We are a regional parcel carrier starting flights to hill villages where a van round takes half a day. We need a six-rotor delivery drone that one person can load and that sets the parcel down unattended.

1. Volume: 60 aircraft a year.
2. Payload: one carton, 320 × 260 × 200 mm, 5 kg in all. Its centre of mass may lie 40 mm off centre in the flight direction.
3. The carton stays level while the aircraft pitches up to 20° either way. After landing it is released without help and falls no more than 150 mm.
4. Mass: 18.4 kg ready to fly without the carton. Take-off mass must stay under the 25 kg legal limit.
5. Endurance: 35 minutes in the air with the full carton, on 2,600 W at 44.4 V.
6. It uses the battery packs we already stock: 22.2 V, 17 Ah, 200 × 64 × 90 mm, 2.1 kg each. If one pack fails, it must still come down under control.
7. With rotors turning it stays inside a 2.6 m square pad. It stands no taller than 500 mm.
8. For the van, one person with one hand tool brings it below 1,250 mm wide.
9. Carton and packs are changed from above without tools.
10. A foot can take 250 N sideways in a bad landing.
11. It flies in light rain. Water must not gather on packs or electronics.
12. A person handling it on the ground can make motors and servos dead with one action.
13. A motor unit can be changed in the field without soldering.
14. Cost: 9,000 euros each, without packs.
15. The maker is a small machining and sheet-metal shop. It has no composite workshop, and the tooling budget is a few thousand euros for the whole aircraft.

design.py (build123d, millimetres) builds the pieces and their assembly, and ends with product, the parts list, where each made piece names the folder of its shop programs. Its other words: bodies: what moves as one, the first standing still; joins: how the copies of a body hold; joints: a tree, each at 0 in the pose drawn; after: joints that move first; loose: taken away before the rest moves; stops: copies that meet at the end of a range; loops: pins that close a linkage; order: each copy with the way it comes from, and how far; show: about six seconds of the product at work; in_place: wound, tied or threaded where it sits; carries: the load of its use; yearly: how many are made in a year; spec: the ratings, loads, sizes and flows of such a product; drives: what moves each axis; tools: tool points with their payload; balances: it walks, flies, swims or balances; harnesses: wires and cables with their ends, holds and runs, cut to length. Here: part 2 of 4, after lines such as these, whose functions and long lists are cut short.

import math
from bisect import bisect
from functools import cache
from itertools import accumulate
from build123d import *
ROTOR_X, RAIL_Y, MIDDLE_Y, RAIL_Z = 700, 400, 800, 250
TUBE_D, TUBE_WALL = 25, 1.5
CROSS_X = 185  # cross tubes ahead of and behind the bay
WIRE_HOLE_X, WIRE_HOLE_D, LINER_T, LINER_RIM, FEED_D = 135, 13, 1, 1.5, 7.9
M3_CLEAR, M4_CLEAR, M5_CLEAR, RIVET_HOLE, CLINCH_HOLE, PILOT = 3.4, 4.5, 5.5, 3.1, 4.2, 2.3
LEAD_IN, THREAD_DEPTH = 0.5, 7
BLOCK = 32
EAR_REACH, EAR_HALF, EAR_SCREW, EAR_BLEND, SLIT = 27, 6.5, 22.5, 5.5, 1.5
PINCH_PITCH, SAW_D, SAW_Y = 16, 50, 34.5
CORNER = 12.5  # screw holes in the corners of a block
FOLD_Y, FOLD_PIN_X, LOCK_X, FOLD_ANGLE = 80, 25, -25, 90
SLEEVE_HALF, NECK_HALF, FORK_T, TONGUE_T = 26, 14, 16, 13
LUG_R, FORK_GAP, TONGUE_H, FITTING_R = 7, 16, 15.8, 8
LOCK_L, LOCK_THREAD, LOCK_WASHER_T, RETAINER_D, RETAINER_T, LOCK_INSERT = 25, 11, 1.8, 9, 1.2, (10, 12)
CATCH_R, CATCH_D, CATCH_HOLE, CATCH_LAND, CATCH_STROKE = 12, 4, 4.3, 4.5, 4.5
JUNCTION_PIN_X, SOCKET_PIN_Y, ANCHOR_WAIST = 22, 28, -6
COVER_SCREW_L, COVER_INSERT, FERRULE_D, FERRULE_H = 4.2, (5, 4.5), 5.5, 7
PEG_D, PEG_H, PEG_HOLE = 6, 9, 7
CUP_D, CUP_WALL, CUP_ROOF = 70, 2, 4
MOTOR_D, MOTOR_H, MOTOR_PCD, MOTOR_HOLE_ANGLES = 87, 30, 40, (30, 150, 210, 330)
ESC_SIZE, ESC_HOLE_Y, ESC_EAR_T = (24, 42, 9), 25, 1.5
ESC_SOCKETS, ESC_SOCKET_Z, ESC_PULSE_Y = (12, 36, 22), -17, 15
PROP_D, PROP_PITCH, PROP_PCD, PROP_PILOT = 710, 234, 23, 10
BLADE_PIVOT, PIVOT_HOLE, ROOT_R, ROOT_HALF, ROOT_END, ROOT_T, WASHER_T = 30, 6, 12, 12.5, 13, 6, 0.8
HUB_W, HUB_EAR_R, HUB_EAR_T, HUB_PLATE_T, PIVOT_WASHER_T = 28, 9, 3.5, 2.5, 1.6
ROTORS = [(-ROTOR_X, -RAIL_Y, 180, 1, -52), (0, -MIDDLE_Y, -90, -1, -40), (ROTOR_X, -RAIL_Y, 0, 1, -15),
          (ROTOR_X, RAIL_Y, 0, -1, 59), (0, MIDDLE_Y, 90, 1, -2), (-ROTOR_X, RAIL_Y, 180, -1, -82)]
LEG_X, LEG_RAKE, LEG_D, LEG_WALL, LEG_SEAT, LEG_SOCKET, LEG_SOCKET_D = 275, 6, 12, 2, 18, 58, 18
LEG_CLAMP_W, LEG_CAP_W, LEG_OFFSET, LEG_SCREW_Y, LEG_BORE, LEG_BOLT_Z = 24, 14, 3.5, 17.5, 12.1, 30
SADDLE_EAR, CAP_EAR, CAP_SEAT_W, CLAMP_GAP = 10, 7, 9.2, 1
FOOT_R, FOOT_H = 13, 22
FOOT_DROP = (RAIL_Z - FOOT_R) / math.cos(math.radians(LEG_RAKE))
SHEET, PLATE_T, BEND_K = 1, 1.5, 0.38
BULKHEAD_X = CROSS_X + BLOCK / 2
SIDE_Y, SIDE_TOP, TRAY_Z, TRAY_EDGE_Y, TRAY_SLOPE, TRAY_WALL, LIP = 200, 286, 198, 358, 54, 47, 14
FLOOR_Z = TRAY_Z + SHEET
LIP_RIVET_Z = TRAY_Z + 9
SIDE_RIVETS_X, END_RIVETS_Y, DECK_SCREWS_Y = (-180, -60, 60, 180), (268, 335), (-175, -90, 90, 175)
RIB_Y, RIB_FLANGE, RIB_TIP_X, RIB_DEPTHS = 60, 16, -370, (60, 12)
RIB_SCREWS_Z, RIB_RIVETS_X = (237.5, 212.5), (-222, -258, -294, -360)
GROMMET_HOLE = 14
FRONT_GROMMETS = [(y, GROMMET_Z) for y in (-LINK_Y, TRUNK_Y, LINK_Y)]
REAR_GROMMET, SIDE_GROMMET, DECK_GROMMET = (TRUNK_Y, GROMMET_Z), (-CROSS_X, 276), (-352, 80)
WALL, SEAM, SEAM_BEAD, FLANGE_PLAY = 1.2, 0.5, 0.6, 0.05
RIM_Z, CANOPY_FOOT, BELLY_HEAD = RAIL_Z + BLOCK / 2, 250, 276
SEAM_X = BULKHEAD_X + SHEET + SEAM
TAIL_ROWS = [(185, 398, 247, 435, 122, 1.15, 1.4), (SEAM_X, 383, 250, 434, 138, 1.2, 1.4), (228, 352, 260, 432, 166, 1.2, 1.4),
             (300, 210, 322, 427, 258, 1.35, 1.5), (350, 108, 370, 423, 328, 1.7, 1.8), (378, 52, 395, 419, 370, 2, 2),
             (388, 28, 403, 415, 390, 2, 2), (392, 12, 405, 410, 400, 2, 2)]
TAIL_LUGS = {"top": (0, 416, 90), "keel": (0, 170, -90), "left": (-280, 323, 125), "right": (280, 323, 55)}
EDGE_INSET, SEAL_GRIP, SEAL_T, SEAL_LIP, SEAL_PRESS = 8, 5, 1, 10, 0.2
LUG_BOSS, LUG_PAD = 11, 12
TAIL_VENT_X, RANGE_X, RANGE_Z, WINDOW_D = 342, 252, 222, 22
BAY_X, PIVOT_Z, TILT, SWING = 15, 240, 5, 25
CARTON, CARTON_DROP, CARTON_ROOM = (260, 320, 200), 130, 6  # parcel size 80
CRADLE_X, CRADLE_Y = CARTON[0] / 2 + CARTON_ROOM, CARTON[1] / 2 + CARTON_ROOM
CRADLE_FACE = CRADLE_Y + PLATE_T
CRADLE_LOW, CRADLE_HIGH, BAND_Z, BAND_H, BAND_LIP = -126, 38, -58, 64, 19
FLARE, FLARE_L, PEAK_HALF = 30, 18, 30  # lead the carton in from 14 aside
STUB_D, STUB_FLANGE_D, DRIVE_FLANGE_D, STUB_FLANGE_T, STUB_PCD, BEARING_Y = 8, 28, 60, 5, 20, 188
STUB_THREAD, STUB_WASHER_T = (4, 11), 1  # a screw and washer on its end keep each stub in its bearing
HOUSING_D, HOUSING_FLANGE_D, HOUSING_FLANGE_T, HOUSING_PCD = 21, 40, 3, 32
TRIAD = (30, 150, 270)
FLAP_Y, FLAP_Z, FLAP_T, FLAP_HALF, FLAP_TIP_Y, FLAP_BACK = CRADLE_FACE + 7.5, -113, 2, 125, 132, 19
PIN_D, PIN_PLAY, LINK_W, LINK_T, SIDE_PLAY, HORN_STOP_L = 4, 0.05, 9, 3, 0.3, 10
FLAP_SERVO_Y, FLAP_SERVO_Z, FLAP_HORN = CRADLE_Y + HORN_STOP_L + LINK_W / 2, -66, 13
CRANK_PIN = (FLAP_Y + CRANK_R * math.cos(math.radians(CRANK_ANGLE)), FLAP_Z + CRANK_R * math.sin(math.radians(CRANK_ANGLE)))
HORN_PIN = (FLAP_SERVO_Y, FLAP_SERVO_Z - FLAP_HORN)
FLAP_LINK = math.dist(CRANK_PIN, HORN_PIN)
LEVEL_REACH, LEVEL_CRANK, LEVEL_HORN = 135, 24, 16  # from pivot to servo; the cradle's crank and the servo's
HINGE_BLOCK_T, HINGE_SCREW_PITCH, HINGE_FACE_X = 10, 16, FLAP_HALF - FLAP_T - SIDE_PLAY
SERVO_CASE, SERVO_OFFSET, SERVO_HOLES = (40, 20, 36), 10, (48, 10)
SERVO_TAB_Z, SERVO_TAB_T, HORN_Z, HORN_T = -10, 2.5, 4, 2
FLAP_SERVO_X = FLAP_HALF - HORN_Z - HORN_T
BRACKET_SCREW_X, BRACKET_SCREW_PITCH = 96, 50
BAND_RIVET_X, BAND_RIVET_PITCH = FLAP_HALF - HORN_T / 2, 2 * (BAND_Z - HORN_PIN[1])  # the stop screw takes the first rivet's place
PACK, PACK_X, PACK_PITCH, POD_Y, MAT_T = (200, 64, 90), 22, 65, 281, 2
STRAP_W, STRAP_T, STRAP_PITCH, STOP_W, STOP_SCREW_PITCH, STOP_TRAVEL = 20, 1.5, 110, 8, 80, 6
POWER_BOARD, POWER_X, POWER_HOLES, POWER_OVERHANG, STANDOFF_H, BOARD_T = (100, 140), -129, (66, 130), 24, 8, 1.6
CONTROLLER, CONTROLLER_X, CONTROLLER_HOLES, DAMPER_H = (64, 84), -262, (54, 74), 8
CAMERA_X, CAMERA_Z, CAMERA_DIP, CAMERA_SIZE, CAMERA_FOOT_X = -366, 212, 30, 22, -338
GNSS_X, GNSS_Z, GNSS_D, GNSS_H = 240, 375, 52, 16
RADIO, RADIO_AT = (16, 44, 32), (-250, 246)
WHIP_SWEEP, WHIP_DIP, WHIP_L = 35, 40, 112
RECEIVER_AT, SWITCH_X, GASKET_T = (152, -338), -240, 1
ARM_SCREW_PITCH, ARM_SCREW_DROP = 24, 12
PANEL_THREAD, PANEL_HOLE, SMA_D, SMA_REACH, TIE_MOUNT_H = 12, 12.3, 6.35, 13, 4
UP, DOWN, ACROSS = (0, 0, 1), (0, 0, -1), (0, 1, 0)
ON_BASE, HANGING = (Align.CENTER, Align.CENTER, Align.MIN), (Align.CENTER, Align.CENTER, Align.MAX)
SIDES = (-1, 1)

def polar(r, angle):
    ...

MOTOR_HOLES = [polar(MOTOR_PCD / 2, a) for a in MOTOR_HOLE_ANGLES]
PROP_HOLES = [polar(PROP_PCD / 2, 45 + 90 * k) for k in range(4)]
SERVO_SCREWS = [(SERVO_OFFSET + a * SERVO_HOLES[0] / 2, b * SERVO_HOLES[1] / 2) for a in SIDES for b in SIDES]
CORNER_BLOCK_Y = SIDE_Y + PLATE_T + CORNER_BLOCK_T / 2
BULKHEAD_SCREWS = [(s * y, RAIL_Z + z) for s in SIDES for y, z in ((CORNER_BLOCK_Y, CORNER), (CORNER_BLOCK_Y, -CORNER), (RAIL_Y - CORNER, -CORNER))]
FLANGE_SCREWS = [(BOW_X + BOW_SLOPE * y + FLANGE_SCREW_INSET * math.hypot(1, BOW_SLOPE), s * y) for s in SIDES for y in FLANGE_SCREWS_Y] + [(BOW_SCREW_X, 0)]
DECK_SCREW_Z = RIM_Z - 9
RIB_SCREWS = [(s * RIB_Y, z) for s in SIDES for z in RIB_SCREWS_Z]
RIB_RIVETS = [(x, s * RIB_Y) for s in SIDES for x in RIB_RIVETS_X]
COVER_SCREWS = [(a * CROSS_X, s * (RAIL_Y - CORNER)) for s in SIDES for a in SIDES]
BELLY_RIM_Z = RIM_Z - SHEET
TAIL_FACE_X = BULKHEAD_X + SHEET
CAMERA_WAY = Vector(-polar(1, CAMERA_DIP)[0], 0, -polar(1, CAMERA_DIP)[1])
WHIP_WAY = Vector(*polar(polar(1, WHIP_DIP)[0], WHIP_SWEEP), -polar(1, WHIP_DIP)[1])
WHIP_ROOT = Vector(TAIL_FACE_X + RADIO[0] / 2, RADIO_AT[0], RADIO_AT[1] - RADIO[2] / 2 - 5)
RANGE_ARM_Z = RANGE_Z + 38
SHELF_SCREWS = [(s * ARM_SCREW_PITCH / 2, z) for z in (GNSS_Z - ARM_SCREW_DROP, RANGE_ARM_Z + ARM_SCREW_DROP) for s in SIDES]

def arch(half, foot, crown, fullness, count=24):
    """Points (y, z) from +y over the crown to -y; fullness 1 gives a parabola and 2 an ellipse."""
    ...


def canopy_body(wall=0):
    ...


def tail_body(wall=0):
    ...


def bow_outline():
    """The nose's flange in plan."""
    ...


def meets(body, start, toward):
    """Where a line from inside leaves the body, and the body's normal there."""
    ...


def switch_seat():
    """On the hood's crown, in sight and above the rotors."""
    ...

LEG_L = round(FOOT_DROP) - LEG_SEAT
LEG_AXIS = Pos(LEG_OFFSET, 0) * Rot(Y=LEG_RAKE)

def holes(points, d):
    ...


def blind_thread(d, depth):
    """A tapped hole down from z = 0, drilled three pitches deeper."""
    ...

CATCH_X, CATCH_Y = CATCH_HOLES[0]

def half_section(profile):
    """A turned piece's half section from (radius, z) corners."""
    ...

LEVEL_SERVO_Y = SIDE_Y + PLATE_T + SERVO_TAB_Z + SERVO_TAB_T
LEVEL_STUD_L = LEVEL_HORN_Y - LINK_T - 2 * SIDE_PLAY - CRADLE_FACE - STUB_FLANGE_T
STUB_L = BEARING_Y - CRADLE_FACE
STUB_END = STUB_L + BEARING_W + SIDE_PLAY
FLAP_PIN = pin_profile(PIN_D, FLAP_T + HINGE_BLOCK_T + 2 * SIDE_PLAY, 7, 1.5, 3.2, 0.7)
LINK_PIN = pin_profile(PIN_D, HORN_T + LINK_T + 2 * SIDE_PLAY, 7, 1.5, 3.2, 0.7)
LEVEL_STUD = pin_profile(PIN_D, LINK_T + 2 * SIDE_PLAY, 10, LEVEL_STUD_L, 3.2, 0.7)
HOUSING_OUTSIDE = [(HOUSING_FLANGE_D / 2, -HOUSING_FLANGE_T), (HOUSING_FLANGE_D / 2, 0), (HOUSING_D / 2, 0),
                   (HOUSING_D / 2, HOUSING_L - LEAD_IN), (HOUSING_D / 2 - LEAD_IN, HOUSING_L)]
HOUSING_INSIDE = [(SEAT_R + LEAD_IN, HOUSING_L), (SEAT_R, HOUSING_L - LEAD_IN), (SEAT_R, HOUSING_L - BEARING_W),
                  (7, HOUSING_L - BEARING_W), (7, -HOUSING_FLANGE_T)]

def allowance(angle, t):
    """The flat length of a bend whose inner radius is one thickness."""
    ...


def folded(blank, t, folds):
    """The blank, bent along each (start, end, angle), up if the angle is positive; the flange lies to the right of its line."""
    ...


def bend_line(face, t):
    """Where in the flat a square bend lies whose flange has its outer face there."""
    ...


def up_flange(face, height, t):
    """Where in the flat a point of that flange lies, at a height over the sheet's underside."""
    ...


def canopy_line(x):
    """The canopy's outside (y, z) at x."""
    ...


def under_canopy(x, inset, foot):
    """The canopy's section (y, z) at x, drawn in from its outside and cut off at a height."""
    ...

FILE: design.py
def bulkhead_outline(x):
    """The arch under the shell at x, the ends of both trays, and the screw and rivet holes."""
    edge = RAIL_Y - TUBE_D / 2 - 1
    side = [(TRAY_EDGE_Y, TRAY_Z), (RAIL_Y - CORNER + 5, RAIL_Z - BLOCK / 2 - 2), (RAIL_Y - CORNER + 5, RAIL_Z - CORNER + 1),
            (edge, RAIL_Z - 6), (edge - 22, RIM_Z - 2)]
    with BuildSketch() as outline:
        add(under_canopy(x, EDGE_INSET, RAIL_Z + 4))
        Polygon(*side, *[(-y, z) for y, z in side[::-1]], align=None)
        add(holes([(s * RAIL_Y, RAIL_Z) for s in SIDES], TUBE_D + 2), mode=Mode.SUBTRACT)
        add(holes(BULKHEAD_SCREWS, M3_CLEAR), mode=Mode.SUBTRACT)
        add(holes([(s * y, LIP_RIVET_Z) for s in SIDES for y in END_RIVETS_Y], RIVET_HOLE), mode=Mode.SUBTRACT)
    return outline.sketch


def front_bulkhead_blank():
    with BuildSketch() as blank:
        add(bulkhead_outline(-SEAM_X))
        add(holes([(y, DECK_SCREW_Z) for y in DECK_SCREWS_Y], CLINCH_HOLE), mode=Mode.SUBTRACT)
        add(holes(RIB_SCREWS, M3_CLEAR), mode=Mode.SUBTRACT)
        add(holes(FRONT_GROMMETS, GROMMET_HOLE), mode=Mode.SUBTRACT)
        with Locations((0, 322)), GridLocations(98, 0, 3, 1):  # lightening and cooling air
            RectangleRounded(86, 84, 14, mode=Mode.SUBTRACT)
        with Locations((0, 227)), GridLocations(2 * RIB_Y, 0, 3, 1):
            SlotOverall(98, 36, mode=Mode.SUBTRACT)
    return blank.sketch


def rear_bulkhead_blank():
    _, half, mid, _, keel, _, below = TAIL_ROWS[1]
    points = arch(half - 2, mid, keel + 1, below, 8)
    with BuildSketch() as blank:
        with BuildLine():
            for k in range(0, 8, 2):
                ThreePointArc(points[k:k + 3])
            Line(points[-1], points[0])
        make_face()
        with Locations((0, TRAY_Z + 1)):
            Rectangle(2 * RAIL_Y, RAIL_Z, align=(Align.CENTER, Align.MIN), mode=Mode.SUBTRACT)
        add(bulkhead_outline(SEAM_X))
        add(holes([REAR_GROMMET], GROMMET_HOLE), mode=Mode.SUBTRACT)
        add(holes([lug[:2] for lug in TAIL_LUGS.values()] + SHELF_SCREWS, M3_CLEAR), mode=Mode.SUBTRACT)
        with Locations((0, 338)), GridLocations(170, 0, 2, 1):  # lightening and cooling air
            RectangleRounded(120, 112, 20, mode=Mode.SUBTRACT)
        with Locations((0, 230)), GridLocations(204, 0, 2, 1):
            RectangleRounded(154, 80, 20, mode=Mode.SUBTRACT)
        add(holes([(s * 186, 340) for s in SIDES], 58), mode=Mode.SUBTRACT)
    return blank.sketch


def make_front_bulkhead():
    with BuildPart() as bulkhead:
        extrude(front_bulkhead_blank(), amount=SHEET, dir=UP)
    return bulkhead.part


def make_rear_bulkhead():
    with BuildPart() as bulkhead:
        extrude(rear_bulkhead_blank(), amount=SHEET, dir=UP)
    return bulkhead.part


def seal_section(end, along):
    """Across the bulkhead's edge: a channel that grips the sheet, and two lips, bent down to the shells on both sides of the seam."""
    line, half = canopy_line(end * SEAM_X), SHEET / 2
    normal = (line % along).rotate(Axis.Z, -90)
    edge = line @ along - normal * EDGE_INSET
    root, out, aft = Vector(end * (BULKHEAD_X + half), edge.X, edge.Y), Vector(0, normal.X, normal.Y), Vector(1, 0, 0)
    sides = []
    for s in SIDES:
        shell, heel = tail_body(WALL) if s == end == 1 else canopy_body(WALL), root + out * 2 * SEAL_T
        near, far = (meets(shell, heel + aft * s * reach, out)[0] + out * SEAL_PRESS for reach in (4, SEAL_LIP))
        skin = (far - near).normalized()
        foot = near + skin * (heel - near).dot(skin)
        tip = foot + skin * math.sqrt(SEAL_LIP ** 2 - (foot - heel).length ** 2)
        under = (tip - heel).normalized().cross(aft.cross(out)) * s * SEAL_T
        channel = [(half + SEAL_T, SEAL_T), (half + SEAL_T, -SEAL_GRIP), (half, -SEAL_GRIP), (half, 0.4)]
        sides.append([tip, tip + under, *(root + aft * s * x + out * up for x, up in channel)])
    return Wire.make_polygon([heel, *sides[0], *sides[1][::-1]])


def seal(end):
    """Free, the lips stand 3 higher. The gutter between them takes what comes through the seam down to the rails."""
    with BuildPart() as strip:
        add(Solid.make_loft([seal_section(end, 0.045 + 0.91 * k / 24) for k in range(25)]))
    return strip.part


def make_front_seal():
    return seal(-1)


def make_rear_seal():
    return seal(1)


TRAY_IN_Y, TRAY_HALF = SIDE_Y + PLATE_T, BULKHEAD_X - 2 * SHEET
END_LIP_Y = (250, 350)
STRAP_SPAN = PACK_PITCH + PACK[1]


def tray_folds(side):
    inner, end = -bend_line(-TRAY_IN_Y, SHEET), bend_line(BULKHEAD_X, SHEET)
    folds = [((-TRAY_HALF, inner), (TRAY_HALF, inner), 90), ((TRAY_HALF, TRAY_EDGE_Y), (-TRAY_HALF, TRAY_EDGE_Y), TRAY_SLOPE),
             ((end, END_LIP_Y[0]), (end, END_LIP_Y[1]), 90), ((-end, END_LIP_Y[1]), (-end, END_LIP_Y[0]), 90)]
    return [(*[(x, side * y) for x, y in (a, b)][::side], angle) for a, b, angle in folds]


def tray_blank(side):
    inner, outer = -up_flange(-TRAY_IN_Y, LIP, SHEET), TRAY_EDGE_Y + TRAY_WALL
    rivet = LIP_RIVET_Z - TRAY_Z
    with BuildSketch() as blank:
        with Locations((0, side * (inner + outer) / 2)):
            RectangleRounded(2 * TRAY_HALF, outer - inner, 2)
        with Locations((0, side * sum(END_LIP_Y) / 2)):
            RectangleRounded(2 * up_flange(BULKHEAD_X, LIP, SHEET), END_LIP_Y[1] - END_LIP_Y[0], 2)
        with Locations((0, side * outer)), GridLocations(CROSS_X + 10, 0, 3, 1):  # round the tees and the junction
            RectangleRounded(2 * SLEEVE_HALF + 4, 22, 3, mode=Mode.SUBTRACT)
        add(holes([(x, -side * up_flange(-TRAY_IN_Y, rivet, SHEET)) for x in SIDE_RIVETS_X], RIVET_HOLE), mode=Mode.SUBTRACT)
        add(holes([(s * up_flange(BULKHEAD_X, rivet, SHEET), side * y) for s in SIDES for y in END_RIVETS_Y], RIVET_HOLE), mode=Mode.SUBTRACT)
        with Locations((PACK_X, side * POD_Y)):
            with GridLocations(STRAP_PITCH, STRAP_SPAN + 3, 2, 2):
                SlotOverall(STRAP_W + 5, 3, mode=Mode.SUBTRACT)
            with Locations(*[(x, 0) for x in (-80, -29, 0, 29, 80)]):  # lightening, closed by the mat
                SlotOverall(100, 22, rotation=90, mode=Mode.SUBTRACT)
            with GridLocations(PACK[0] + STOP_W + 1, STOP_SCREW_PITCH, 2, 2):  # the stops take packs 195 to 207 long
                SlotCenterToCenter(STOP_TRAVEL, M3_CLEAR, mode=Mode.SUBTRACT)
        with Locations((POWER_X, side * POD_Y)), GridLocations(*POWER_HOLES, 2, 2):
            Circle(CLINCH_HOLE / 2, mode=Mode.SUBTRACT)
        if side < 0:
            add(holes([RECEIVER_AT], PANEL_HOLE), mode=Mode.SUBTRACT)
    return blank.sketch


def make_left_tray():
    with BuildPart() as tray:
        add(folded(tray_blank(-1), SHEET, tray_folds(-1)))
    return tray.part


def make_right_tray():
    with BuildPart() as tray:
        add(folded(tray_blank(1), SHEET, tray_folds(1)))
    return tray.part


DECK_LIP_Y = 190
DECK_FOLDS = [((bend_line(-TAIL_FACE_X, SHEET), -DECK_LIP_Y), (bend_line(-TAIL_FACE_X, SHEET), DECK_LIP_Y), 90)]


def deck_blank():
    """Seen from below, as its lip is bent."""
    with BuildSketch() as blank:
        add(bow_outline())
        with Locations((-TAIL_FACE_X, 0)), GridLocations(0, 2 * DECK_LIP_Y + 2, 1, 2):  # bend reliefs
            SlotOverall(8, 2, mode=Mode.SUBTRACT)
        with Locations((up_flange(-TAIL_FACE_X, LIP, SHEET), 0)):
            RectangleRounded(2 * LIP, 2 * DECK_LIP_Y, 2, align=(Align.MAX, Align.CENTER))
        add(holes([(up_flange(-TAIL_FACE_X, RIM_Z - DECK_SCREW_Z, SHEET), y) for y in DECK_SCREWS_Y], M3_CLEAR), mode=Mode.SUBTRACT)
        add(holes(RIB_RIVETS, RIVET_HOLE), mode=Mode.SUBTRACT)
        add(holes(FLANGE_SCREWS + [(CAMERA_FOOT_X, s * ARM_SCREW_PITCH / 2) for s in SIDES], M3_CLEAR), mode=Mode.SUBTRACT)
        add(holes([(DECK_GROMMET[0], -DECK_GROMMET[1])], GROMMET_HOLE), mode=Mode.SUBTRACT)
        with Locations((CONTROLLER_X, 0)):
            RectangleRounded(70, 52, 10, mode=Mode.SUBTRACT)
            with GridLocations(*CONTROLLER_HOLES, 2, 2):
                Circle(M3_CLEAR / 2, mode=Mode.SUBTRACT)
        with BuildSketch(mode=Mode.SUBTRACT) as windows:
            Polygon((-220, 165), (-220, 335), (-323, 165), align=None)
            Polygon((-302, 26), (-302, 92), (-378, 26), align=None)
            fillet(windows.vertices(), 10)
            mirror(about=Plane.XZ)
    return blank.sketch


def make_nose_deck():
    with BuildPart() as deck:
        add(folded(deck_blank(), SHEET, DECK_FOLDS))
    return deck.part


RIB_L, RIB_HOLE_RISE = -TAIL_FACE_X - RIB_TIP_X, RIB_FLANGE - 6


def rib_folds(side):
    line = -bend_line(0, PLATE_T)
    folds = [((LIP, line), (RIB_L, line)), ((line, RIB_DEPTHS[0]), (line, LIP + 1))]
    return [(*[(x, side * y) for x, y in fold][::side], 90) for fold in folds]


def rib_blank(side):
    """From the corner between bulkhead and deck: x runs ahead, y down on the left rib (side 1) and up on the right."""
    (root, tip), rim, hole = RIB_DEPTHS, -up_flange(0, RIB_FLANGE, PLATE_T), -up_flange(0, RIB_HOLE_RISE, PLATE_T)
    with BuildSketch() as blank:
        Polygon((LIP, rim), (RIB_L, rim), (RIB_L, tip), (LIP, root), (rim, root), (rim, LIP + 1), (8, LIP + 1), (LIP, 8), align=None)
        fillet(blank.vertices(), 2)
        add(holes([(-TAIL_FACE_X - x, hole) for x in RIB_RIVETS_X], RIVET_HOLE), mode=Mode.SUBTRACT)
        add(holes([(hole, BELLY_RIM_Z - z) for z in RIB_SCREWS_Z], M3_CLEAR), mode=Mode.SUBTRACT)
        for x, y, d in ((42, 27, 30), (78, 22, 22), (108, 17, 14)):  # lightening
            add(holes([(x, y)], d), mode=Mode.SUBTRACT)
        if side < 0:
            mirror(about=Plane.XZ, mode=Mode.REPLACE)
    return blank.sketch


def nose_rib(side):
    with BuildPart() as rib:
        add(folded(rib_blank(side), PLATE_T, rib_folds(side)))
    return rib.part


def make_left_rib():
    return nose_rib(1)


def make_right_rib():
    return nose_rib(-1)


def make_pack_stop():
    with BuildPart() as stop:
        with BuildSketch():
            SlotCenterToCenter(STOP_SCREW_PITCH, STOP_W, rotation=90)
        extrude(amount=12)
        with BuildSketch(Plane.XY.offset(2)):
            SlotOverall(STOP_SCREW_PITCH - STOP_W, STOP_W / 2, rotation=90)
        extrude(amount=12, mode=Mode.SUBTRACT)
        with GridLocations(0, STOP_SCREW_PITCH, 1, 2):
            Hole(PILOT / 2)
    return stop.part


def tail_lug(name):
    """A boss for a screw through the bulkhead and, behind the seal, a pad that follows the inside of the tail."""
    y, z, way = TAIL_LUGS[name]
    stand = LUG_BOSS if z > RIM_Z else 0
    with BuildPart() as lug:
        with BuildSketch(Plane.YZ.offset(TAIL_FACE_X + stand)):
            with Locations(Location((y, z), way)):
                Polygon((-5, -5), (40, -24), (40, 24), (-5, 5), align=None)
        extrude(amount=LUG_PAD)
        with Locations(Plane((TAIL_FACE_X, y, z), z_dir=(-1, 0, 0))):
            Cylinder(4, LUG_BOSS, align=HANGING)
            Hole(PILOT / 2, LUG_PAD)
        add(tail_body(WALL + 0.1), mode=Mode.INTERSECT)
    return lug.part


def make_top_lug():
    return tail_lug("top")


def make_keel_lug():
    return tail_lug("keel")


def make_left_lug():
    return tail_lug("left")


def make_right_lug():
    return tail_lug("right")


SHELF_T, SHELF_REACH = 3, 64


def make_sensor_shelf():
    """Stands out from the rear bulkhead: upright for the satellite receiver, upside down for the range sensor."""
    with BuildPart() as shelf:
        with BuildSketch():
            RectangleRounded(SHELF_REACH, ARM_SCREW_PITCH + 10, 2, align=(Align.MIN, Align.CENTER))
        extrude(amount=-SHELF_T)
        for side in SIDES:
            with BuildSketch(Plane.XZ.offset(side * ARM_SCREW_PITCH / 2)):
                Polygon((0, 0), (0, -ARM_SCREW_DROP - 4), (12, -ARM_SCREW_DROP - 4), (SHELF_REACH - 6, 0), align=None)
            extrude(amount=1, both=True)
        with Locations(*[Plane((0, s * ARM_SCREW_PITCH / 2, -ARM_SCREW_DROP), z_dir=(-1, 0, 0)) for s in SIDES]):
            Cylinder(4.5, 12, align=HANGING)
            Hole(PILOT / 2, 10)
    return shelf.part


def make_camera_bracket():
    back = Vector(CAMERA_X, 0, CAMERA_Z) - CAMERA_WAY * CAMERA_SIZE
    with BuildPart() as bracket:
        with BuildSketch(Plane((CAMERA_FOOT_X, 0, BELLY_RIM_Z))):
            SlotCenterToCenter(ARM_SCREW_PITCH, 12, rotation=90)
        extrude(amount=-11)
        with Locations((CAMERA_FOOT_X, 0, BELLY_RIM_Z)):
            Box(10, 5, BELLY_RIM_Z - back.Z + 4, align=HANGING)
            with GridLocations(0, ARM_SCREW_PITCH, 1, 2):
                Hole(PILOT / 2, 11)
        with Locations(Plane(back, x_dir=(0, 1, 0), z_dir=CAMERA_WAY)):
            Box(CAMERA_SIZE + 4.4, CAMERA_SIZE + 4.4, 8)
            Box(CAMERA_SIZE + 0.4, CAMERA_SIZE + 0.4, CAMERA_SIZE, align=ON_BASE, mode=Mode.SUBTRACT)
    return bracket.part


def board_outline(size, hole_pitch, overhang=0):
    with BuildSketch() as outline:
        with Locations((-overhang / 2, 0)):
            RectangleRounded(*size, 3)
        with GridLocations(*hole_pitch, 2, 2):
            Circle(1.6, mode=Mode.SUBTRACT)
    return outline.sketch


def make_power_board():
    with BuildPart() as board:
        extrude(board_outline(POWER_BOARD, POWER_HOLES, POWER_OVERHANG), amount=BOARD_T)
    return board.part


def make_flight_controller():
    with BuildPart() as board:
        extrude(board_outline(CONTROLLER, CONTROLLER_HOLES), amount=BOARD_T)
    return board.part


# ---------------------------------------------------------------- cradle

BRACKET_Z = FLAP_SERVO_Z + SERVO_OFFSET
BAND_RIVETS = [(s * BAND_RIVET_X, BAND_Z + u * BAND_RIVET_PITCH / 2) for s in SIDES for u in SIDES]
CRADLE_SCREWS = [*((s * (HINGE_FACE_X - HINGE_BLOCK_T / 2), FLAP_Z + u * HINGE_SCREW_PITCH / 2) for s in SIDES for u in SIDES),
                 *((-BRACKET_SCREW_X, BRACKET_Z + u * BRACKET_SCREW_PITCH / 2) for u in SIDES)]
STUB_HOLES = [polar(STUB_PCD / 2, a) for a in TRIAD]
CRADLE_FOLDS = [((PEAK_HALF, CRADLE_HIGH + 5), (-PEAK_HALF, CRADLE_HIGH + 5), FLARE)]


def cradle_side_blank():
    """Drilled alike at both ends, so that it serves on either side."""
    with BuildSketch() as blank:
        shoulder = BAND_Z + BAND_H / 2 + 4
        side = [(CRADLE_X - 1.5, CRADLE_LOW), (CRADLE_X - 1.5, shoulder), (PEAK_HALF, CRADLE_HIGH), (PEAK_HALF, CRADLE_HIGH + 5 + FLARE_L)]
        Polygon(*side, *[(-x, z) for x, z in side[::-1]], align=None)
        fillet(blank.vertices(), 5)
        add(holes([*STUB_HOLES, *CRADLE_SCREWS, *((-x, z) for x, z in CRADLE_SCREWS[-2:]), (0, LEVEL_CRANK)], M3_CLEAR), mode=Mode.SUBTRACT)
        add(holes(BAND_RIVETS, RIVET_HOLE), mode=Mode.SUBTRACT)
        add(holes([(s * 48, -6) for s in SIDES], 38), mode=Mode.SUBTRACT)  # lightening
    return blank.sketch


def make_cradle_side():
    with BuildPart() as side:
        add(folded(cradle_side_blank(), PLATE_T, CRADLE_FOLDS))
    return side.part


BAND_FACE = CRADLE_FACE + SHEET
FLARE_HALF = CRADLE_Y - 16
BAND_FOLDS = [((FLARE_HALF, BAND_H / 2 + 4), (-FLARE_HALF, BAND_H / 2 + 4), -FLARE),
              *(((s * bend_line(BAND_FACE, SHEET), -s * BAND_H / 2), (s * bend_line(BAND_FACE, SHEET), s * BAND_H / 2), 90) for s in SIDES)]


def band_blank():
    with BuildSketch() as blank:
        RectangleRounded(2 * up_flange(BAND_FACE, BAND_LIP, SHEET), BAND_H, 2)
        RectangleRounded(2 * FLARE_HALF, BAND_H / 2 + 4 + FLARE_L, 5, align=(Align.CENTER, Align.MIN))
        with GridLocations(2 * up_flange(BAND_FACE, CRADLE_X + SHEET - BAND_RIVET_X, SHEET), BAND_RIVET_PITCH, 2, 2):
            Circle(RIVET_HOLE / 2, mode=Mode.SUBTRACT)
        with GridLocations(102, 0, 3, 1):
            SlotOverall(90, 32, mode=Mode.SUBTRACT)
    return blank.sketch


def make_cradle_band():
    with BuildPart() as band:
        add(folded(band_blank(), SHEET, BAND_FOLDS))
    return band.part


FLAP_RISE = FLAP_Z + CARTON_DROP + FLAP_T  # hinge line over the flap's underside
FLAP_EAR_Y = (-5.5, FLAP_BACK)
FLAP_LIP_HALF = FLAP_HALF - 12
FLAP_FOLDS = [((bend_line(FLAP_HALF, FLAP_T), FLAP_EAR_Y[0]), (bend_line(FLAP_HALF, FLAP_T), FLAP_EAR_Y[1]), 90),
              ((-bend_line(FLAP_HALF, FLAP_T), FLAP_EAR_Y[1]), (-bend_line(FLAP_HALF, FLAP_T), FLAP_EAR_Y[0]), 90),
              ((FLAP_LIP_HALF, bend_line(FLAP_BACK, FLAP_T)), (-FLAP_LIP_HALF, bend_line(FLAP_BACK, FLAP_T)), 90)]
FLAP_PINS = [(0, FLAP_RISE), (CRANK_PIN[0] - FLAP_Y, FLAP_RISE + CRANK_PIN[1] - FLAP_Z)]


def flap_blank():
    with BuildSketch() as blank:
        with Locations((0, FLAP_BACK)):
            Rectangle(2 * (FLAP_HALF - 2 * FLAP_T - 1), FLAP_BACK + FLAP_Y - FLAP_TIP_Y, align=(Align.CENTER, Align.MAX))
            fillet(blank.vertices().group_by(Axis.Y)[0], 6)
            RectangleRounded(2 * up_flange(FLAP_HALF, FLAP_RISE + 5.5, FLAP_T), FLAP_BACK - FLAP_EAR_Y[0], 5, align=(Align.CENTER, Align.MAX))
            with GridLocations(2 * FLAP_LIP_HALF + 2, 0, 2, 1):  # bend reliefs
                SlotOverall(13, 2, rotation=90, mode=Mode.SUBTRACT)
        RectangleRounded(2 * FLAP_LIP_HALF, up_flange(FLAP_BACK, 10, FLAP_T), 2, align=(Align.CENTER, Align.MIN))
    return blank.sketch


def make_flap():
    with BuildPart() as flap:
        add(folded(flap_blank(), FLAP_T, FLAP_FOLDS))
        extrude(Plane.YZ * holes(FLAP_PINS, PIN_D), amount=FLAP_HALF, both=True, mode=Mode.SUBTRACT)
    return flap.part


def link_blank(length):
    with BuildSketch() as blank:
        with Locations((length / 2, 0)):
            SlotCenterToCenter(length, LINK_W)
    return blank.sketch


def link(length):
    with BuildPart() as bar:
        extrude(link_blank(length), amount=LINK_T)
        with Locations((0, 0), (length, 0)):
            Hole(PIN_D / 2)
    return bar.part


def make_flap_link():
    return link(FLAP_LINK)


def make_level_link():
    return link(LEVEL_WAY.length)


def make_hinge_block():
    """About the flap's axis, z along it from the flap's ear; the foot, toward -x, lies on the cradle."""
    stand, half = FLAP_Y - CRADLE_FACE, HINGE_SCREW_PITCH / 2 + 4.5
    with BuildPart() as block:
        with BuildSketch():
            Polygon((-stand, -half), (2, -half), (6, -4), (6, 4), (2, half), (-stand, half), align=None)
        extrude(amount=HINGE_BLOCK_T)
        Hole(PIN_D / 2 + 0.1)
        with Locations(*[Plane((-stand, s * HINGE_SCREW_PITCH / 2, HINGE_BLOCK_T / 2), z_dir=(-1, 0, 0)) for s in SIDES]):
            Hole(PILOT / 2)
    return block.part


def make_servo_bracket():
    """About the middle of the servo's case: two posts for its tabs, on a foot toward -x."""
    stand, length = FLAP_SERVO_Y - CRADLE_FACE, SERVO_HOLES[0] + 10
    with BuildPart() as bracket:
        with BuildSketch(Plane.XY.offset(SERVO_TAB_Z)):
            with Locations((-stand, 0)):
                RectangleRounded(stand + SERVO_CASE[1] / 2, length, 1.5, align=(Align.MIN, Align.CENTER))
            Rectangle(SERVO_CASE[1] + 0.6, SERVO_CASE[0] + 0.6, mode=Mode.SUBTRACT)
        extrude(amount=-18)
        with Locations((0, 0, SERVO_TAB_Z)), GridLocations(*SERVO_HOLES[::-1], 2, 2):
            Hole(PILOT / 2, 9)
        with Locations(*[Plane((-stand, s * BRACKET_SCREW_PITCH / 2, BRACKET_SCREW_X - FLAP_SERVO_X), z_dir=(-1, 0, 0)) for s in SIDES]):
            Hole(PILOT / 2)
    return bracket.part


def stub_profile(flange_d):
    return [(0, 0), (flange_d / 2, 0), (flange_d / 2, STUB_FLANGE_T), (6.5, STUB_FLANGE_T), (5, STUB_L), (STUB_D / 2, STUB_L),
            (STUB_D / 2, STUB_END - LEAD_IN), (STUB_D / 2 - LEAD_IN, STUB_END), (0, STUB_END)]


def make_stub_shaft(flange_d=STUB_FLANGE_D):
    with BuildPart() as stub:
        revolve(half_section(stub_profile(flange_d)))
        with Locations(*STUB_HOLES):
            Hole(1.5)
        with Locations((0, 0, STUB_END)):
            add(blind_thread(*STUB_THREAD), mode=Mode.SUBTRACT)
    return stub.part


def make_drive_stub():
    """Its flange is the crank that carries the level stud."""
    with BuildPart() as stub:
        add(make_stub_shaft(DRIVE_FLANGE_D))
        with Locations((0, LEVEL_CRANK)):
            Hole(M3_CLEAR / 2)
    return stub.part


def make_bearing_housing():
    with BuildPart() as housing:
        revolve(half_section(HOUSING_OUTSIDE + HOUSING_INSIDE))
        with Locations(*[polar(HOUSING_PCD / 2, a) for a in TRIAD]):
            Hole(M3_CLEAR / 2)
    return housing.part


def make_flap_pin():
    with BuildPart() as pin:
        revolve(half_section(FLAP_PIN))
    return pin.part


def make_link_pin():
    with BuildPart() as pin:
        revolve(half_section(LINK_PIN))
    return pin.part


def make_level_stud():
    with BuildPart() as stud:
        revolve(half_section(LEVEL_STUD))
        with Locations(Plane((0, 0, -LEVEL_STUD_L), z_dir=DOWN)):
            add(blind_thread(3, THREAD_DEPTH), mode=Mode.SUBTRACT)
    return stud.part


# ---------------------------------------------------------------- bought units

MOTOR_BEARINGS_Z, STATOR_Z, STATOR_H, STATOR_R, SLOTS, POLES = (3, 14), 11, 8, 40, 36, 42


def make_motor_base():
    with BuildPart() as base:
        revolve(half_section([(14, 0), (CUP_D / 2, 0), (MOTOR_D / 2 - 1, 5), (MOTOR_D / 2 - 1, 7), (MOTOR_D / 2 - 2, 7), (CUP_D / 2 - 1, 2),
                              (24, 2), (24, 7), (17, 7), (17, 21), (14, 21), (14, 14), (12.5, 14), (12.5, 10), (14, 10)]))
        with Locations(*MOTOR_HOLES):
            Hole(2)
        with PolarLocations(30, 6, 30):  # vents
            Hole(4)
    return base.part


def make_motor_stator():
    with BuildPart() as stator:
        with BuildSketch(Plane.XY.offset(STATOR_Z)):
            Circle(29)
            with PolarLocations(STATOR_R - 6, SLOTS):
                Rectangle(12, 2.2)
            Circle(17, mode=Mode.SUBTRACT)
            with PolarLocations(22.5, 12):
                Circle(3.5, mode=Mode.SUBTRACT)
        extrude(amount=STATOR_H)
    return stator.part


def make_motor_winding():
    with BuildPart() as winding:
        with Locations((0, 0, STATOR_Z + STATOR_H / 2)), PolarLocations(STATOR_R - 6, SLOTS):
            Box(9, 4.6, STATOR_H + 4)
            Box(9, 2.2, STATOR_H, mode=Mode.SUBTRACT)
        revolve(half_section([(28, STATOR_Z - 2.5), (31, STATOR_Z - 2.5), (31, STATOR_Z - 1), (28, STATOR_Z - 1)]))
    return winding.part


def make_motor_bell():
    r, top = MOTOR_D / 2, MOTOR_H - 3
    with BuildPart() as bell:
        revolve(half_section([(3, 1), (9, 1), (9, 3), (7.5, 3), (7.5, 21), (9, 21), (9, 22.5), (16, 22.5), (19, top - 2), (r - 10, top - 2),
                              (r - 3, 21), (r, 21), (r, 22), (r - 9, top), (15, top), (15, MOTOR_H), (PROP_PILOT / 2 - 0.03, MOTOR_H),
                              (PROP_PILOT / 2 - 0.03, MOTOR_H + 3), (3, MOTOR_H + 4)]))
        with BuildSketch(Plane.XY.offset(20)) as windows:
            Circle(r - 6)
            Circle(20, mode=Mode.SUBTRACT)
            with PolarLocations(0, 3):
                Rectangle(MOTOR_D, 6, mode=Mode.SUBTRACT)
            fillet(windows.vertices(), 3)
        extrude(amount=10, mode=Mode.SUBTRACT)
        with Locations(*[(x, y, MOTOR_H) for x, y in PROP_HOLES]):
            Hole(1.5, 8)
    return bell.part


def make_motor_magnets():
    with BuildPart() as ring:
        revolve(half_section([(MOTOR_D / 2 - 1.3, 8), (MOTOR_D / 2, 8), (MOTOR_D / 2, 21), (MOTOR_D / 2 - 1.3, 21)]))
        with Locations((0, 0, STATOR_Z + STATOR_H / 2)), PolarLocations(STATOR_R + 1.5, POLES):  # air gap 0.5
            Box(2, 4.8, STATOR_H + 1)
    return ring.part


def bearing(bore, outside, width):
    with BuildPart() as ring:
        Cylinder(outside / 2, width, align=ON_BASE)
        Hole(bore / 2)
        chamfer(ring.edges().filter_by(GeomType.CIRCLE), 0.3)
    return ring.part


def make_speed_controller():
    with BuildPart() as case:
        Box(*ESC_SIZE, align=HANGING)
        fillet(case.edges().filter_by(Axis.Z), 3)
        Box(*ESC_SOCKETS, align=(Align.MIN, Align.CENTER, Align.MAX))  # XT60 and JST GH sockets, facing the tube
        with BuildSketch():
            SlotCenterToCenter(2 * ESC_HOLE_Y, 8, rotation=90)
        extrude(amount=-ESC_EAR_T)
        with GridLocations(0, 2 * ESC_HOLE_Y, 1, 2):
            Hole(M3_CLEAR / 2)
    return case.part


def make_servo():
    with BuildPart() as case:
        with Locations((SERVO_OFFSET, 0, 0)):
            Box(*SERVO_CASE, align=HANGING)
        fillet(case.edges().filter_by(Axis.Z), 2)
        with Locations((SERVO_OFFSET, 0, SERVO_TAB_Z)):
            Box(SERVO_HOLES[0] + 7, SERVO_CASE[1] - 2, SERVO_TAB_T, align=ON_BASE)
        with Locations(*SERVO_SCREWS):
            Hole(2.1)
        Hole(3.05, 6)
    return case.part


def servo_horn(length):
    with BuildPart() as horn:
        with BuildSketch(Plane.XY.offset(HORN_Z)):
            add(link_blank(length))
            Circle(6)
        extrude(amount=HORN_T)
        with Locations((0, 0, HORN_Z)):
            Cylinder(3, HORN_Z + 6, align=HANGING)
        with Locations((length, 0)):
            Hole(PIN_D / 2)
    return horn.part


def cased(size, edge):
    """A unit in a plain case that stands on z = 0."""
    with BuildPart() as case:
        Box(*size, align=ON_BASE)
        fillet(case.edges().filter_by(Axis.Z), edge)
    return case.part


def make_pack():
    with BuildPart() as pack:
        Box(*PACK, align=ON_BASE)
        fillet(pack.edges().filter_by(Axis.X), 4)
    return pack.part


def mat_blank():
    with BuildSketch() as blank:
        RectangleRounded(PACK[0] - 10, STRAP_SPAN - 10, 5)
    return blank.sketch


def make_pack_mat():
    with BuildPart() as mat:
        extrude(mat_blank(), amount=MAT_T)
    return mat.part


def make_strap():
    with BuildPart() as strap:
        with BuildSketch(Plane.YZ) as loop:
            Rectangle(STRAP_SPAN, SHEET + MAT_T + PACK[2], align=(Align.CENTER, Align.MIN))
            inside = fillet(loop.vertices().group_by(Axis.Y)[-1], 4)
            offset(amount=STRAP_T)
            add(inside, mode=Mode.SUBTRACT)
        extrude(amount=STRAP_W / 2, both=True)
    return strap.part


def make_camera():
    with BuildPart() as camera:
        Box(CAMERA_SIZE, CAMERA_SIZE, CAMERA_SIZE, align=HANGING)
        revolve(half_section([(0, 0), (6, 0), (6, 8), (8, 8), (8, 16), (6.5, 16), (0, 17)]))
    return camera.part


def make_range_sensor():
    with BuildPart() as sensor:
        add(cased((24, 30, RANGE_ARM_Z - RANGE_Z - 8), 3))
        Cylinder(9, 22, align=HANGING)
    return sensor.part


def make_satellite_receiver():
    with BuildPart() as puck:
        Cylinder(GNSS_D / 2, GNSS_H, align=ON_BASE)
        fillet(puck.edges().sort_by(Axis.Z)[-1], 6)
    return puck.part


def make_radio():
    with BuildPart() as radio:
        with Locations((WHIP_ROOT.X, *RADIO_AT)):
            Box(*RADIO)
        with Locations(WHIP_ROOT):
            Sphere(6)
        with Locations(Plane(WHIP_ROOT, z_dir=WHIP_WAY)):  # SMA socket, 1/4-36
            Cylinder(SMA_D / 2, SMA_REACH, align=ON_BASE)
    return radio.part


def make_whip_aerial():
    with BuildPart() as whip:
        revolve(half_section([(0, SMA_REACH), (SMA_D / 2, SMA_REACH), (SMA_D / 2, SMA_REACH - 5), (4.5, SMA_REACH - 5), (4.5, 34), (3.5, 40),
                              (3.5, WHIP_L - 22), (9, WHIP_L - 17), (9, WHIP_L - 3), (6, WHIP_L), (0, WHIP_L)]))
    return whip.part


def make_receiver():
    """The safety pilot's receiver: a stem with two forked aerials, on a threaded neck."""
    with BuildPart() as receiver:
        Cylinder(PANEL_THREAD / 2, 10, align=ON_BASE)
        Cone(10, 12, 32, align=HANGING)
        with Locations((0, 0, -32)):
            Sphere(13)
        with Locations(*[Plane((0, 0, -32), z_dir=(s * 4, 0, -3)) for s in SIDES]):
            Cone(8, 5, 54, align=ON_BASE)
    return receiver.part


def make_stop_switch():
    with BuildPart() as switch:
        revolve(half_section([(0, -4), (4.5, -4), (4.5, -2), (7.5, -2), (8, 0), (PANEL_THREAD / 2, 0), (PANEL_THREAD / 2, 12),
                              (5, 12), (5, 18), (0, 18)]))
    return switch.part


def make_carton():
    with BuildPart() as carton:
        Box(*CARTON, align=ON_BASE)
        fillet(carton.edges(), 2)
        with Locations((0, 0, CARTON[2] / 2)):
            Box(*(side - 3 for side in CARTON), mode=Mode.SUBTRACT)
    return carton.part


def make_foot():
    with BuildPart() as foot:
        Sphere(FOOT_R)
        Cone(FOOT_R - 2, LEG_D / 2 + 2, FOOT_H, align=ON_BASE)
        with Locations((0, 0, FOOT_DROP - LEG_SEAT - LEG_L)):
            Cylinder(LEG_D / 2, 2 * FOOT_H, align=ON_BASE, mode=Mode.SUBTRACT)
    return foot.part


def make_damper():
    with BuildPart() as damper:
        Cylinder(4, DAMPER_H, align=ON_BASE)
        Cylinder(1.5, 6, align=HANGING)
        with Locations((0, 0, DAMPER_H)):
            Hole(1.5, 5.5)
    return damper.part


def grommet(panel):
    r = GROMMET_HOLE / 2
    with BuildPart() as ring:
        revolve(half_section([(r - 1.5, -1.5), (r + 2, -1.5), (r + 2, 0), (r, 0), (r, panel), (r + 2, panel), (r + 2, panel + 1.5),
                              (r - 1.5, panel + 1.5)]))
    return ring.part

def make_rail_grommet():
    """As it lies in the rail's curved wall, about the rail's axis, stretched round the feed that it grips."""
    with BuildPart() as ring:
        with BuildSketch(Plane.YZ):
            for r, mode in ((LINER_T, Mode.ADD), (0, Mode.SUBTRACT), (-TUBE_WALL, Mode.ADD)):
                Circle(TUBE_D / 2 + r, mode=mode)
        extrude(amount=TUBE_D, both=True)
        Cylinder(WIRE_HOLE_D / 2, TUBE_D, align=ON_BASE)
        Cylinder(WIRE_HOLE_D / 2 + LINER_RIM, TUBE_D, align=ON_BASE, mode=Mode.INTERSECT)
        with Locations(Plane.YZ):
            Cylinder(TUBE_D / 2 + LINER_T, TUBE_D, mode=Mode.INTERSECT)
            Hole(TUBE_D / 2 - TUBE_WALL - LINER_T)
        Hole(FEED_D / 2)
    return ring.part


def make_tie_mount():
    with BuildPart() as mount:
        Box(12, 12, 1.2, align=ON_BASE)
        Box(7, 4, TIE_MOUNT_H, align=ON_BASE)
        with Locations((0, 0, 1.2)):
            Box(4, 4, 1.6, align=ON_BASE, mode=Mode.SUBTRACT)
    return mount.part


# ---------------------------------------------------------------- standard parts

def screw(d, length, head, key):
    """head: its outline (radius, z) from the rim up."""
    with BuildPart() as bolt:
        revolve(half_section([(0, -length), (0.39 * d, -length), (d / 2, 0.12 * d - length), (d / 2, 0), *head, (0, head[-1][1])]))
        with BuildSketch(bolt.faces().sort_by(Axis.Z)[-1]):
            RegularPolygon(key / 2, 6, major_radius=False)
        extrude(amount=-0.35 * d, mode=Mode.SUBTRACT)
    return bolt.part


def cap_screw(d, length):
    r, key = {3: (2.75, 2.5), 4: (3.5, 3), 5: (4.25, 4), 6: (5, 5)}[d]
    return screw(d, length, [(r, 0), (r, 0.9 * d), (0.9 * r, d)], key)


def button_screw(d, length):
    return screw(d, length, [(0.95 * d, 0), (0.95 * d, 0.08 * d), (0.8 * d, 0.3 * d), (0.42 * d, 0.55 * d)], {3: 2, 4: 2.5}[d])


def make_tapping_screw():
    with BuildPart() as bolt:
        revolve(half_section([(0, -9.5), (0.3, -9.5), (1.45, -7.2), (1.45, 0), (2.75, 0), (2.75, 1.4), (1.8, 2.4), (0, 2.4)]))
        with Locations((0, 0, 2.4)), PolarLocations(0, 2, angular_range=180):
            Box(2.8, 0.7, 2.4, mode=Mode.SUBTRACT)
    return bolt.part


def make_cover_peg():
    """Its stud also clocks the junction on the rail."""
    return screw(3, 5, [(PEG_D / 2, 0), (PEG_D / 2, PEG_H - 3), (PEG_D / 2 - 1.2, PEG_H)], 2)


def make_cover_ferrule():
    """Flared into the cover's flange, whose underside is z = 0. Its spring lifts the loosened screw clear."""
    with BuildPart() as ferrule:
        revolve(half_section([(1.6, 0), (FERRULE_D / 2, 0), (FERRULE_D / 2, WALL), (4.5, WALL), (4.5, FERRULE_H), (1.6, FERRULE_H)]))
    return ferrule.part


def make_cover_screw():
    with BuildPart() as knob:
        revolve(half_section([(0, -COVER_SCREW_L), (1.1, -COVER_SCREW_L), (1.5, 0.4 - COVER_SCREW_L), (1.5, FERRULE_H), (4.6, FERRULE_H), (4.6, WALL + 1),
                              (6, WALL + 1), (6, FERRULE_H + 3), (5, FERRULE_H + 4), (0, FERRULE_H + 4)]))
        with PolarLocations(6.4, 12):  # flutes
            Hole(1)
    return knob.part


def make_lock_screw():
    """Waisted under its head, so that washer and retainer keep it."""
    with BuildPart() as bolt:
        add(cap_screw(6, LOCK_L))
        revolve(half_section([(2.25, -LOCK_WASHER_T), (3, -LOCK_WASHER_T), (3, LOCK_THREAD - LOCK_L), (2.25, LOCK_THREAD - LOCK_L)]), mode=Mode.SUBTRACT)
    return bolt.part


def make_lock_retainer():
    """Knurled, and pressed into the socket's ear; the screw's thread draws back into it."""
    with BuildPart() as sleeve:
        revolve(half_section([(2.35, RETAINER_T), (6.5, RETAINER_T), (6.5, 0), (RETAINER_D / 2, 0), (RETAINER_D / 2, 1 - TONGUE_T), (3.1, 1 - TONGUE_T),
                              (3.1, -1), (2.35, -1)]))
    return sleeve.part


CHEEK_T = (BLOCK - FORK_GAP) / 2


def make_catch_body():
    with BuildPart() as body:
        add(nut(CATCH_D + 0.1, 8, 5, 9))
        Cylinder(3, CHEEK_T - 0.5, align=HANGING)
        Hole(CATCH_D / 2 + 0.05)
    return body.part


def make_catch_pin():
    """Its spring drives it into the tongue, with the arm spread or folded."""
    tip = 0.5 - CHEEK_T - CATCH_STROKE
    with BuildPart() as pin:
        revolve(half_section([(0, tip), (CATCH_D / 2 - LEAD_IN, tip), (CATCH_D / 2, tip + LEAD_IN), (CATCH_D / 2, 9), (3.5, 9), (3.5, 13), (6, 16), (6, 18),
                              (4, 19), (0, 19)]))
    return pin.part


def nut(d, flats, body, height):
    with BuildPart() as part:
        with BuildSketch():
            RegularPolygon(flats / 2, 6, major_radius=False)
        extrude(amount=body)
        Cylinder(0.45 * flats, height, align=ON_BASE)
        Hole(d / 2)
    return part.part


def washer(bore, outside, t):
    with BuildPart() as ring:
        Cylinder(outside / 2, t, align=ON_BASE)
        Hole(bore / 2)
    return ring.part


def e_clip(groove, outside, t):
    with BuildPart() as clip:
        with BuildSketch():
            Circle(outside / 2)
            Circle(groove / 2, mode=Mode.SUBTRACT)
            Rectangle(outside, 0.8 * groove, align=(Align.MIN, Align.CENTER), mode=Mode.SUBTRACT)
        extrude(amount=t)
    return clip.part


def make_clinch_nut():
    with BuildPart() as part:
        revolve(half_section([(1.5, -0.9), (2.1, -0.9), (2.1, 0), (3.15, 0), (3.15, 1.5), (1.5, 1.5)]))
    return part.part


def rivet(grip):
    head = [(1.5, 0), (2.6, 0), (2.1, 1), (1.1, 1.6), (0, 1.8)]
    with BuildPart() as part:
        revolve(half_section([(r, -grip - z) for r, z in head[::-1]] + head))
    return part.part


# ---------------------------------------------------------------- where each copy stands

def at(origin, z=UP, x=None):
    return Location(Plane(origin, x_dir=x, z_dir=z))


def flank(side, inner_y, t):
    """A plate drawn in (x, z), upright on that side."""
    return Location(Plane.XZ.offset(-side * (inner_y + t / 2) - t / 2))


def grid(pitch):
    return [(a * pitch[0] / 2, b * pitch[1] / 2) for a in SIDES for b in SIDES]


AFT, AHEAD = (1, 0, 0), (-1, 0, 0)
RAILS = [Pos(0, s * RAIL_Y, RAIL_Z) * Rot(Z=90 - 90 * s) for s in SIDES]
TEES = [r * Pos(s * CROSS_X, 0) for r in RAILS for s in SIDES]
LEG_CLAMPS = [Pos(a * LEG_X, s * RAIL_Y, RAIL_Z) for s in SIDES for a in SIDES]
FOLDS = [r * Pos(0, FOLD_Y) for r in RAILS]
LEGS = [c * LEG_AXIS for c in LEG_CLAMPS]
LOCKS = [f * at((LOCK_X, TONGUE_T, 0), ACROSS) for f in FOLDS]
CATCHES = [f * at((CATCH_X, CATCH_Y, -BLOCK / 2), DOWN) for f in FOLDS]
COVER_FASTENERS = [Pos(x, y, RIM_Z + FLANGE_PLAY) for x, y in COVER_SCREWS]
SWITCH = Location(switch_seat())
MOUNTS = [Pos(x, y, RAIL_Z) * Rot(Z=heading) for x, y, heading, _, _ in ROTORS]
MOTORS = [m * Pos(Z=BLOCK / 2) for m in MOUNTS]
ROOFS = [m * Pos(Z=-CUP_ROOF) for m in MOTORS]
BELLS = [Pos(x, y, RIM_Z) * Rot(Z=angle) for x, y, _, _, angle in ROTORS]
HUBS = [b * Pos(Z=MOTOR_H) for b in BELLS]
PIVOTS = [h * Rot(Z=a) * Pos(BLADE_PIVOT, 0) for h in HUBS for a in (0, 180)]
BLADES = [p * Pos(Z=HUB_EAR_T + WASHER_T + ROOT_T / 2) for p in PIVOTS]
PODS = [Pos(PACK_X, s * POD_Y, FLOOR_Z) for s in SIDES]
STOPS = [p * Pos(a * (PACK[0] + STOP_W + 1) / 2, 0) for p in PODS for a in SIDES]
POWER_BOARDS = [Pos(POWER_X, s * POD_Y, TRAY_Z + STANDOFF_H) for s in SIDES]
HOUSINGS = [at((BAY_X, s * TRAY_IN_Y, PIVOT_Z), (0, -s, 0), (s, 0, 0)) for s in SIDES]
CRADLE = Pos(BAY_X, 0, PIVOT_Z) * Rot(Y=-TILT)
CRADLE_UP = Plane(CRADLE).z_dir
STUBS = [CRADLE * at((0, s * CRADLE_FACE, 0), (0, s, 0), (-s, 0, 0)) for s in SIDES]
FLAP_SERVOS = [CRADLE * at((-FLAP_SERVO_X, s * FLAP_SERVO_Y, FLAP_SERVO_Z), AHEAD, UP) for s in SIDES]
FLAP_HORNS = [servo * Rot(Z=180) for servo in FLAP_SERVOS]
FLAP_LINKS = [CRADLE * at((-FLAP_SERVO_X, s * HORN_PIN[0], HORN_PIN[1]), AHEAD, (0, s * (CRANK_PIN[0] - HORN_PIN[0]), CRANK_PIN[1] - HORN_PIN[1]))
              for s in SIDES]
HORN_STOPS = [CRADLE * at((-BAND_RIVET_X, s * CRADLE_Y, HORN_PIN[1]), (0, -s, 0), UP) for s in SIDES]
FLAP_PIVOTS = [CRADLE * at((a * (FLAP_HALF + SIDE_PLAY), s * FLAP_Y, FLAP_Z), (-a, 0, 0), (0, -s, 0)) for s in SIDES for a in SIDES]
LEVEL_SERVO = at((BAY_X + LEVEL_REACH, LEVEL_SERVO_Y, PIVOT_Z), (0, -1, 0), UP)
LEVEL_ARM = at(LEVEL_SERVO.position, (0, -1, 0), CRADLE_UP)
LEVEL_PIVOT = CRADLE * at((0, CRADLE_FACE + STUB_FLANGE_T + LEVEL_STUD_L, LEVEL_CRANK), (0, 1, 0), DOWN)
LEVEL_WAY = Vector(LEVEL_REACH, 0, 0) - CRADLE_UP * (LEVEL_CRANK - LEVEL_HORN)  # along the link, from crank to horn
LINK_FACE = HORN_Z + HORN_T + SIDE_PLAY + LINK_T
LINK_PINS = [*(h * at((r, 0, LINK_FACE), DOWN, (0, s, 0)) for h, s in zip(FLAP_LINKS, SIDES) for r in (0, FLAP_LINK)),
             LEVEL_ARM * at((LEVEL_HORN, 0, LINK_FACE), DOWN, AHEAD)]
CAMERA = at((CAMERA_X, 0, CAMERA_Z), CAMERA_WAY, (0, 1, 0))
CONTROLLER_AT = Pos(CONTROLLER_X, 0, RIM_Z + DAMPER_H)

# Tie mounts; x runs along the cable
TIE_Z = 278
SLOPE_TIES = [[Rot(Z=90 - 90 * s) * Pos(s * x, TRAY_EDGE_Y - allowance(TRAY_SLOPE, SHEET) / 2, FLOOR_Z + SHEET) * Rot(X=TRAY_SLOPE) * Pos(0, 24, -SHEET)
               for x in (-55, 55)] for s in SIDES]
OUTER_TIES = [[at((x, s * TRAY_IN_Y, TIE_Z), (0, s, 0), AFT) for x in (-56, 22, 100)] for s in SIDES]
LOOP_TIES = [at((-102, s * TRAY_IN_Y, TIE_Z), (0, s, 0), UP) for s in SIDES]
TRUNK_TIES = [at((x, -SIDE_Y, TIE_Z), (0, 1, 0), AFT) for x in (-125, 0, 125)]
DECK_TIES = [at((-222, s * 135, RIM_Z), UP, (0, 1, 0)) for s in SIDES]
TAIL_TIE = at((TAIL_FACE_X, -105, 276), AFT, (0, 1, 0))
CRADLE_TIES = [CRADLE * at((-84, s * CRADLE_FACE, -8), (0, s, 0), UP) for s in SIDES]


def in_groove(profile):
    return Pos(Z=profile[4][1] + 0.05)


PLACES = {
    "Cross tube": [at((a * CROSS_X, 0, RAIL_Z), (-a, 0, 0), ACROSS) for a in SIDES],
    "Corner block": [at((a * CROSS_X, s * CORNER_BLOCK_Y, RAIL_Z), (0, s, 0), (a, 0, 0)) for s in SIDES for a in SIDES],
    "Nose block": [at((-CROSS_X, s * RIB_Y, RAIL_Z), ACROSS, AHEAD) for s in SIDES],
    "Block locating screw": [*(at((a * (CROSS_X - BLOCK / 2), s * CORNER_BLOCK_Y, RAIL_Z), (-a, 0, 0)) for s in SIDES for a in SIDES),
                             *(at((BLOCK / 2 - CROSS_X, s * RIB_Y, RAIL_Z), AFT) for s in SIDES)],
    "Side plate": [flank(s, SIDE_Y, PLATE_T) for s in SIDES],
    "Side screw": [at((a * (CROSS_X - CORNER), s * SIDE_Y, RAIL_Z + u * CORNER), (0, -s, 0)) for s in SIDES for a in SIDES for u in SIDES],
    "Clinch nut": [h * Pos(*polar(HOUSING_PCD / 2, a), PLATE_T) for h in HOUSINGS for a in TRIAD],
    "Rail": RAILS,
    "Junction": RAILS,
    "Wire bush": [r * at((0, -BLOCK / 2, 0), (0, -1, 0)) for r in RAILS],
    "Rail grommet": [r * at((s * WIRE_HOLE_X, 0, 0), (0, -1, 0), AFT) for r in RAILS for s in SIDES],
    "Tee": TEES,
    "Tee screw": [t * Pos(a * PINCH_PITCH / 2, EAR_SCREW, EAR_HALF) for t in TEES for a in SIDES],
    "Rail locating screw": [p * Pos(Z=BLOCK / 2) for p in TEES],
    "Cover peg": [r * Pos(JUNCTION_PIN_X, 0, BLOCK / 2) for r in RAILS],
    "Cover insert": [t * at((0, -CORNER, BLOCK / 2), DOWN) for t in TEES],
    "Leg clamp": LEG_CLAMPS,
    "Leg cap": LEG_CLAMPS,
    "Leg locating screw": [c * Pos(Z=BLOCK / 2) for c in LEG_CLAMPS],
    "Leg": [p * Pos(Z=-LEG_SEAT) for p in LEGS],
    "Foot": [p * Pos(Z=-FOOT_DROP) for p in LEGS],
    "Leg screw": [c * Pos(0, s * LEG_SCREW_Y, CAP_EAR) for c in LEG_CLAMPS for s in SIDES],
    "Leg bolt": [p * at((0, -LEG_SOCKET_D / 2, -LEG_BOLT_Z), (0, -1, 0)) for p in LEGS],
    "Leg nut": [p * at((0, LEG_SOCKET_D / 2, -LEG_BOLT_Z), ACROSS, AFT) for p in LEGS],
    "Front bulkhead": [Location(Plane.YZ.offset(-TAIL_FACE_X))],
    "Rear bulkhead": [Location(Plane.YZ.offset(BULKHEAD_X))],
    "Bulkhead screw": [at((a * TAIL_FACE_X, y, z), (a, 0, 0)) for a in SIDES for y, z in BULKHEAD_SCREWS],
    "Left tray": [Pos(Z=TRAY_Z)],
    "Right tray": [Pos(Z=TRAY_Z)],
    "Side rivet": [at((x, s * SIDE_Y, LIP_RIVET_Z), (0, -s, 0)) for s in SIDES for x in SIDE_RIVETS_X],
    "End rivet": [at((a * TAIL_FACE_X, s * y, LIP_RIVET_Z), (a, 0, 0)) for s in SIDES for a in SIDES for y in END_RIVETS_Y],
    "Nose deck": [at((0, 0, RIM_Z), DOWN, AFT)],
    "Deck nut": [at((-BULKHEAD_X, y, DECK_SCREW_Z), AFT) for y in DECK_SCREWS_Y],
    "Deck screw": [at((-TAIL_FACE_X - SHEET, y, DECK_SCREW_Z), AHEAD) for y in DECK_SCREWS_Y],
    **{f"{hand} rib": [at((-TAIL_FACE_X, s * (RIB_Y - RIB_HOLE_RISE), BELLY_RIM_Z), (0, s, 0), AHEAD)] for hand, s in zip(("Left", "Right"), SIDES)},
    "Rib rivet": [Pos(x, y, RIM_Z) for x, y in RIB_RIVETS],
    "Rib screw": [at((-TAIL_FACE_X - PLATE_T, y, z), AHEAD) for y, z in RIB_SCREWS],
    "Fold socket": FOLDS,
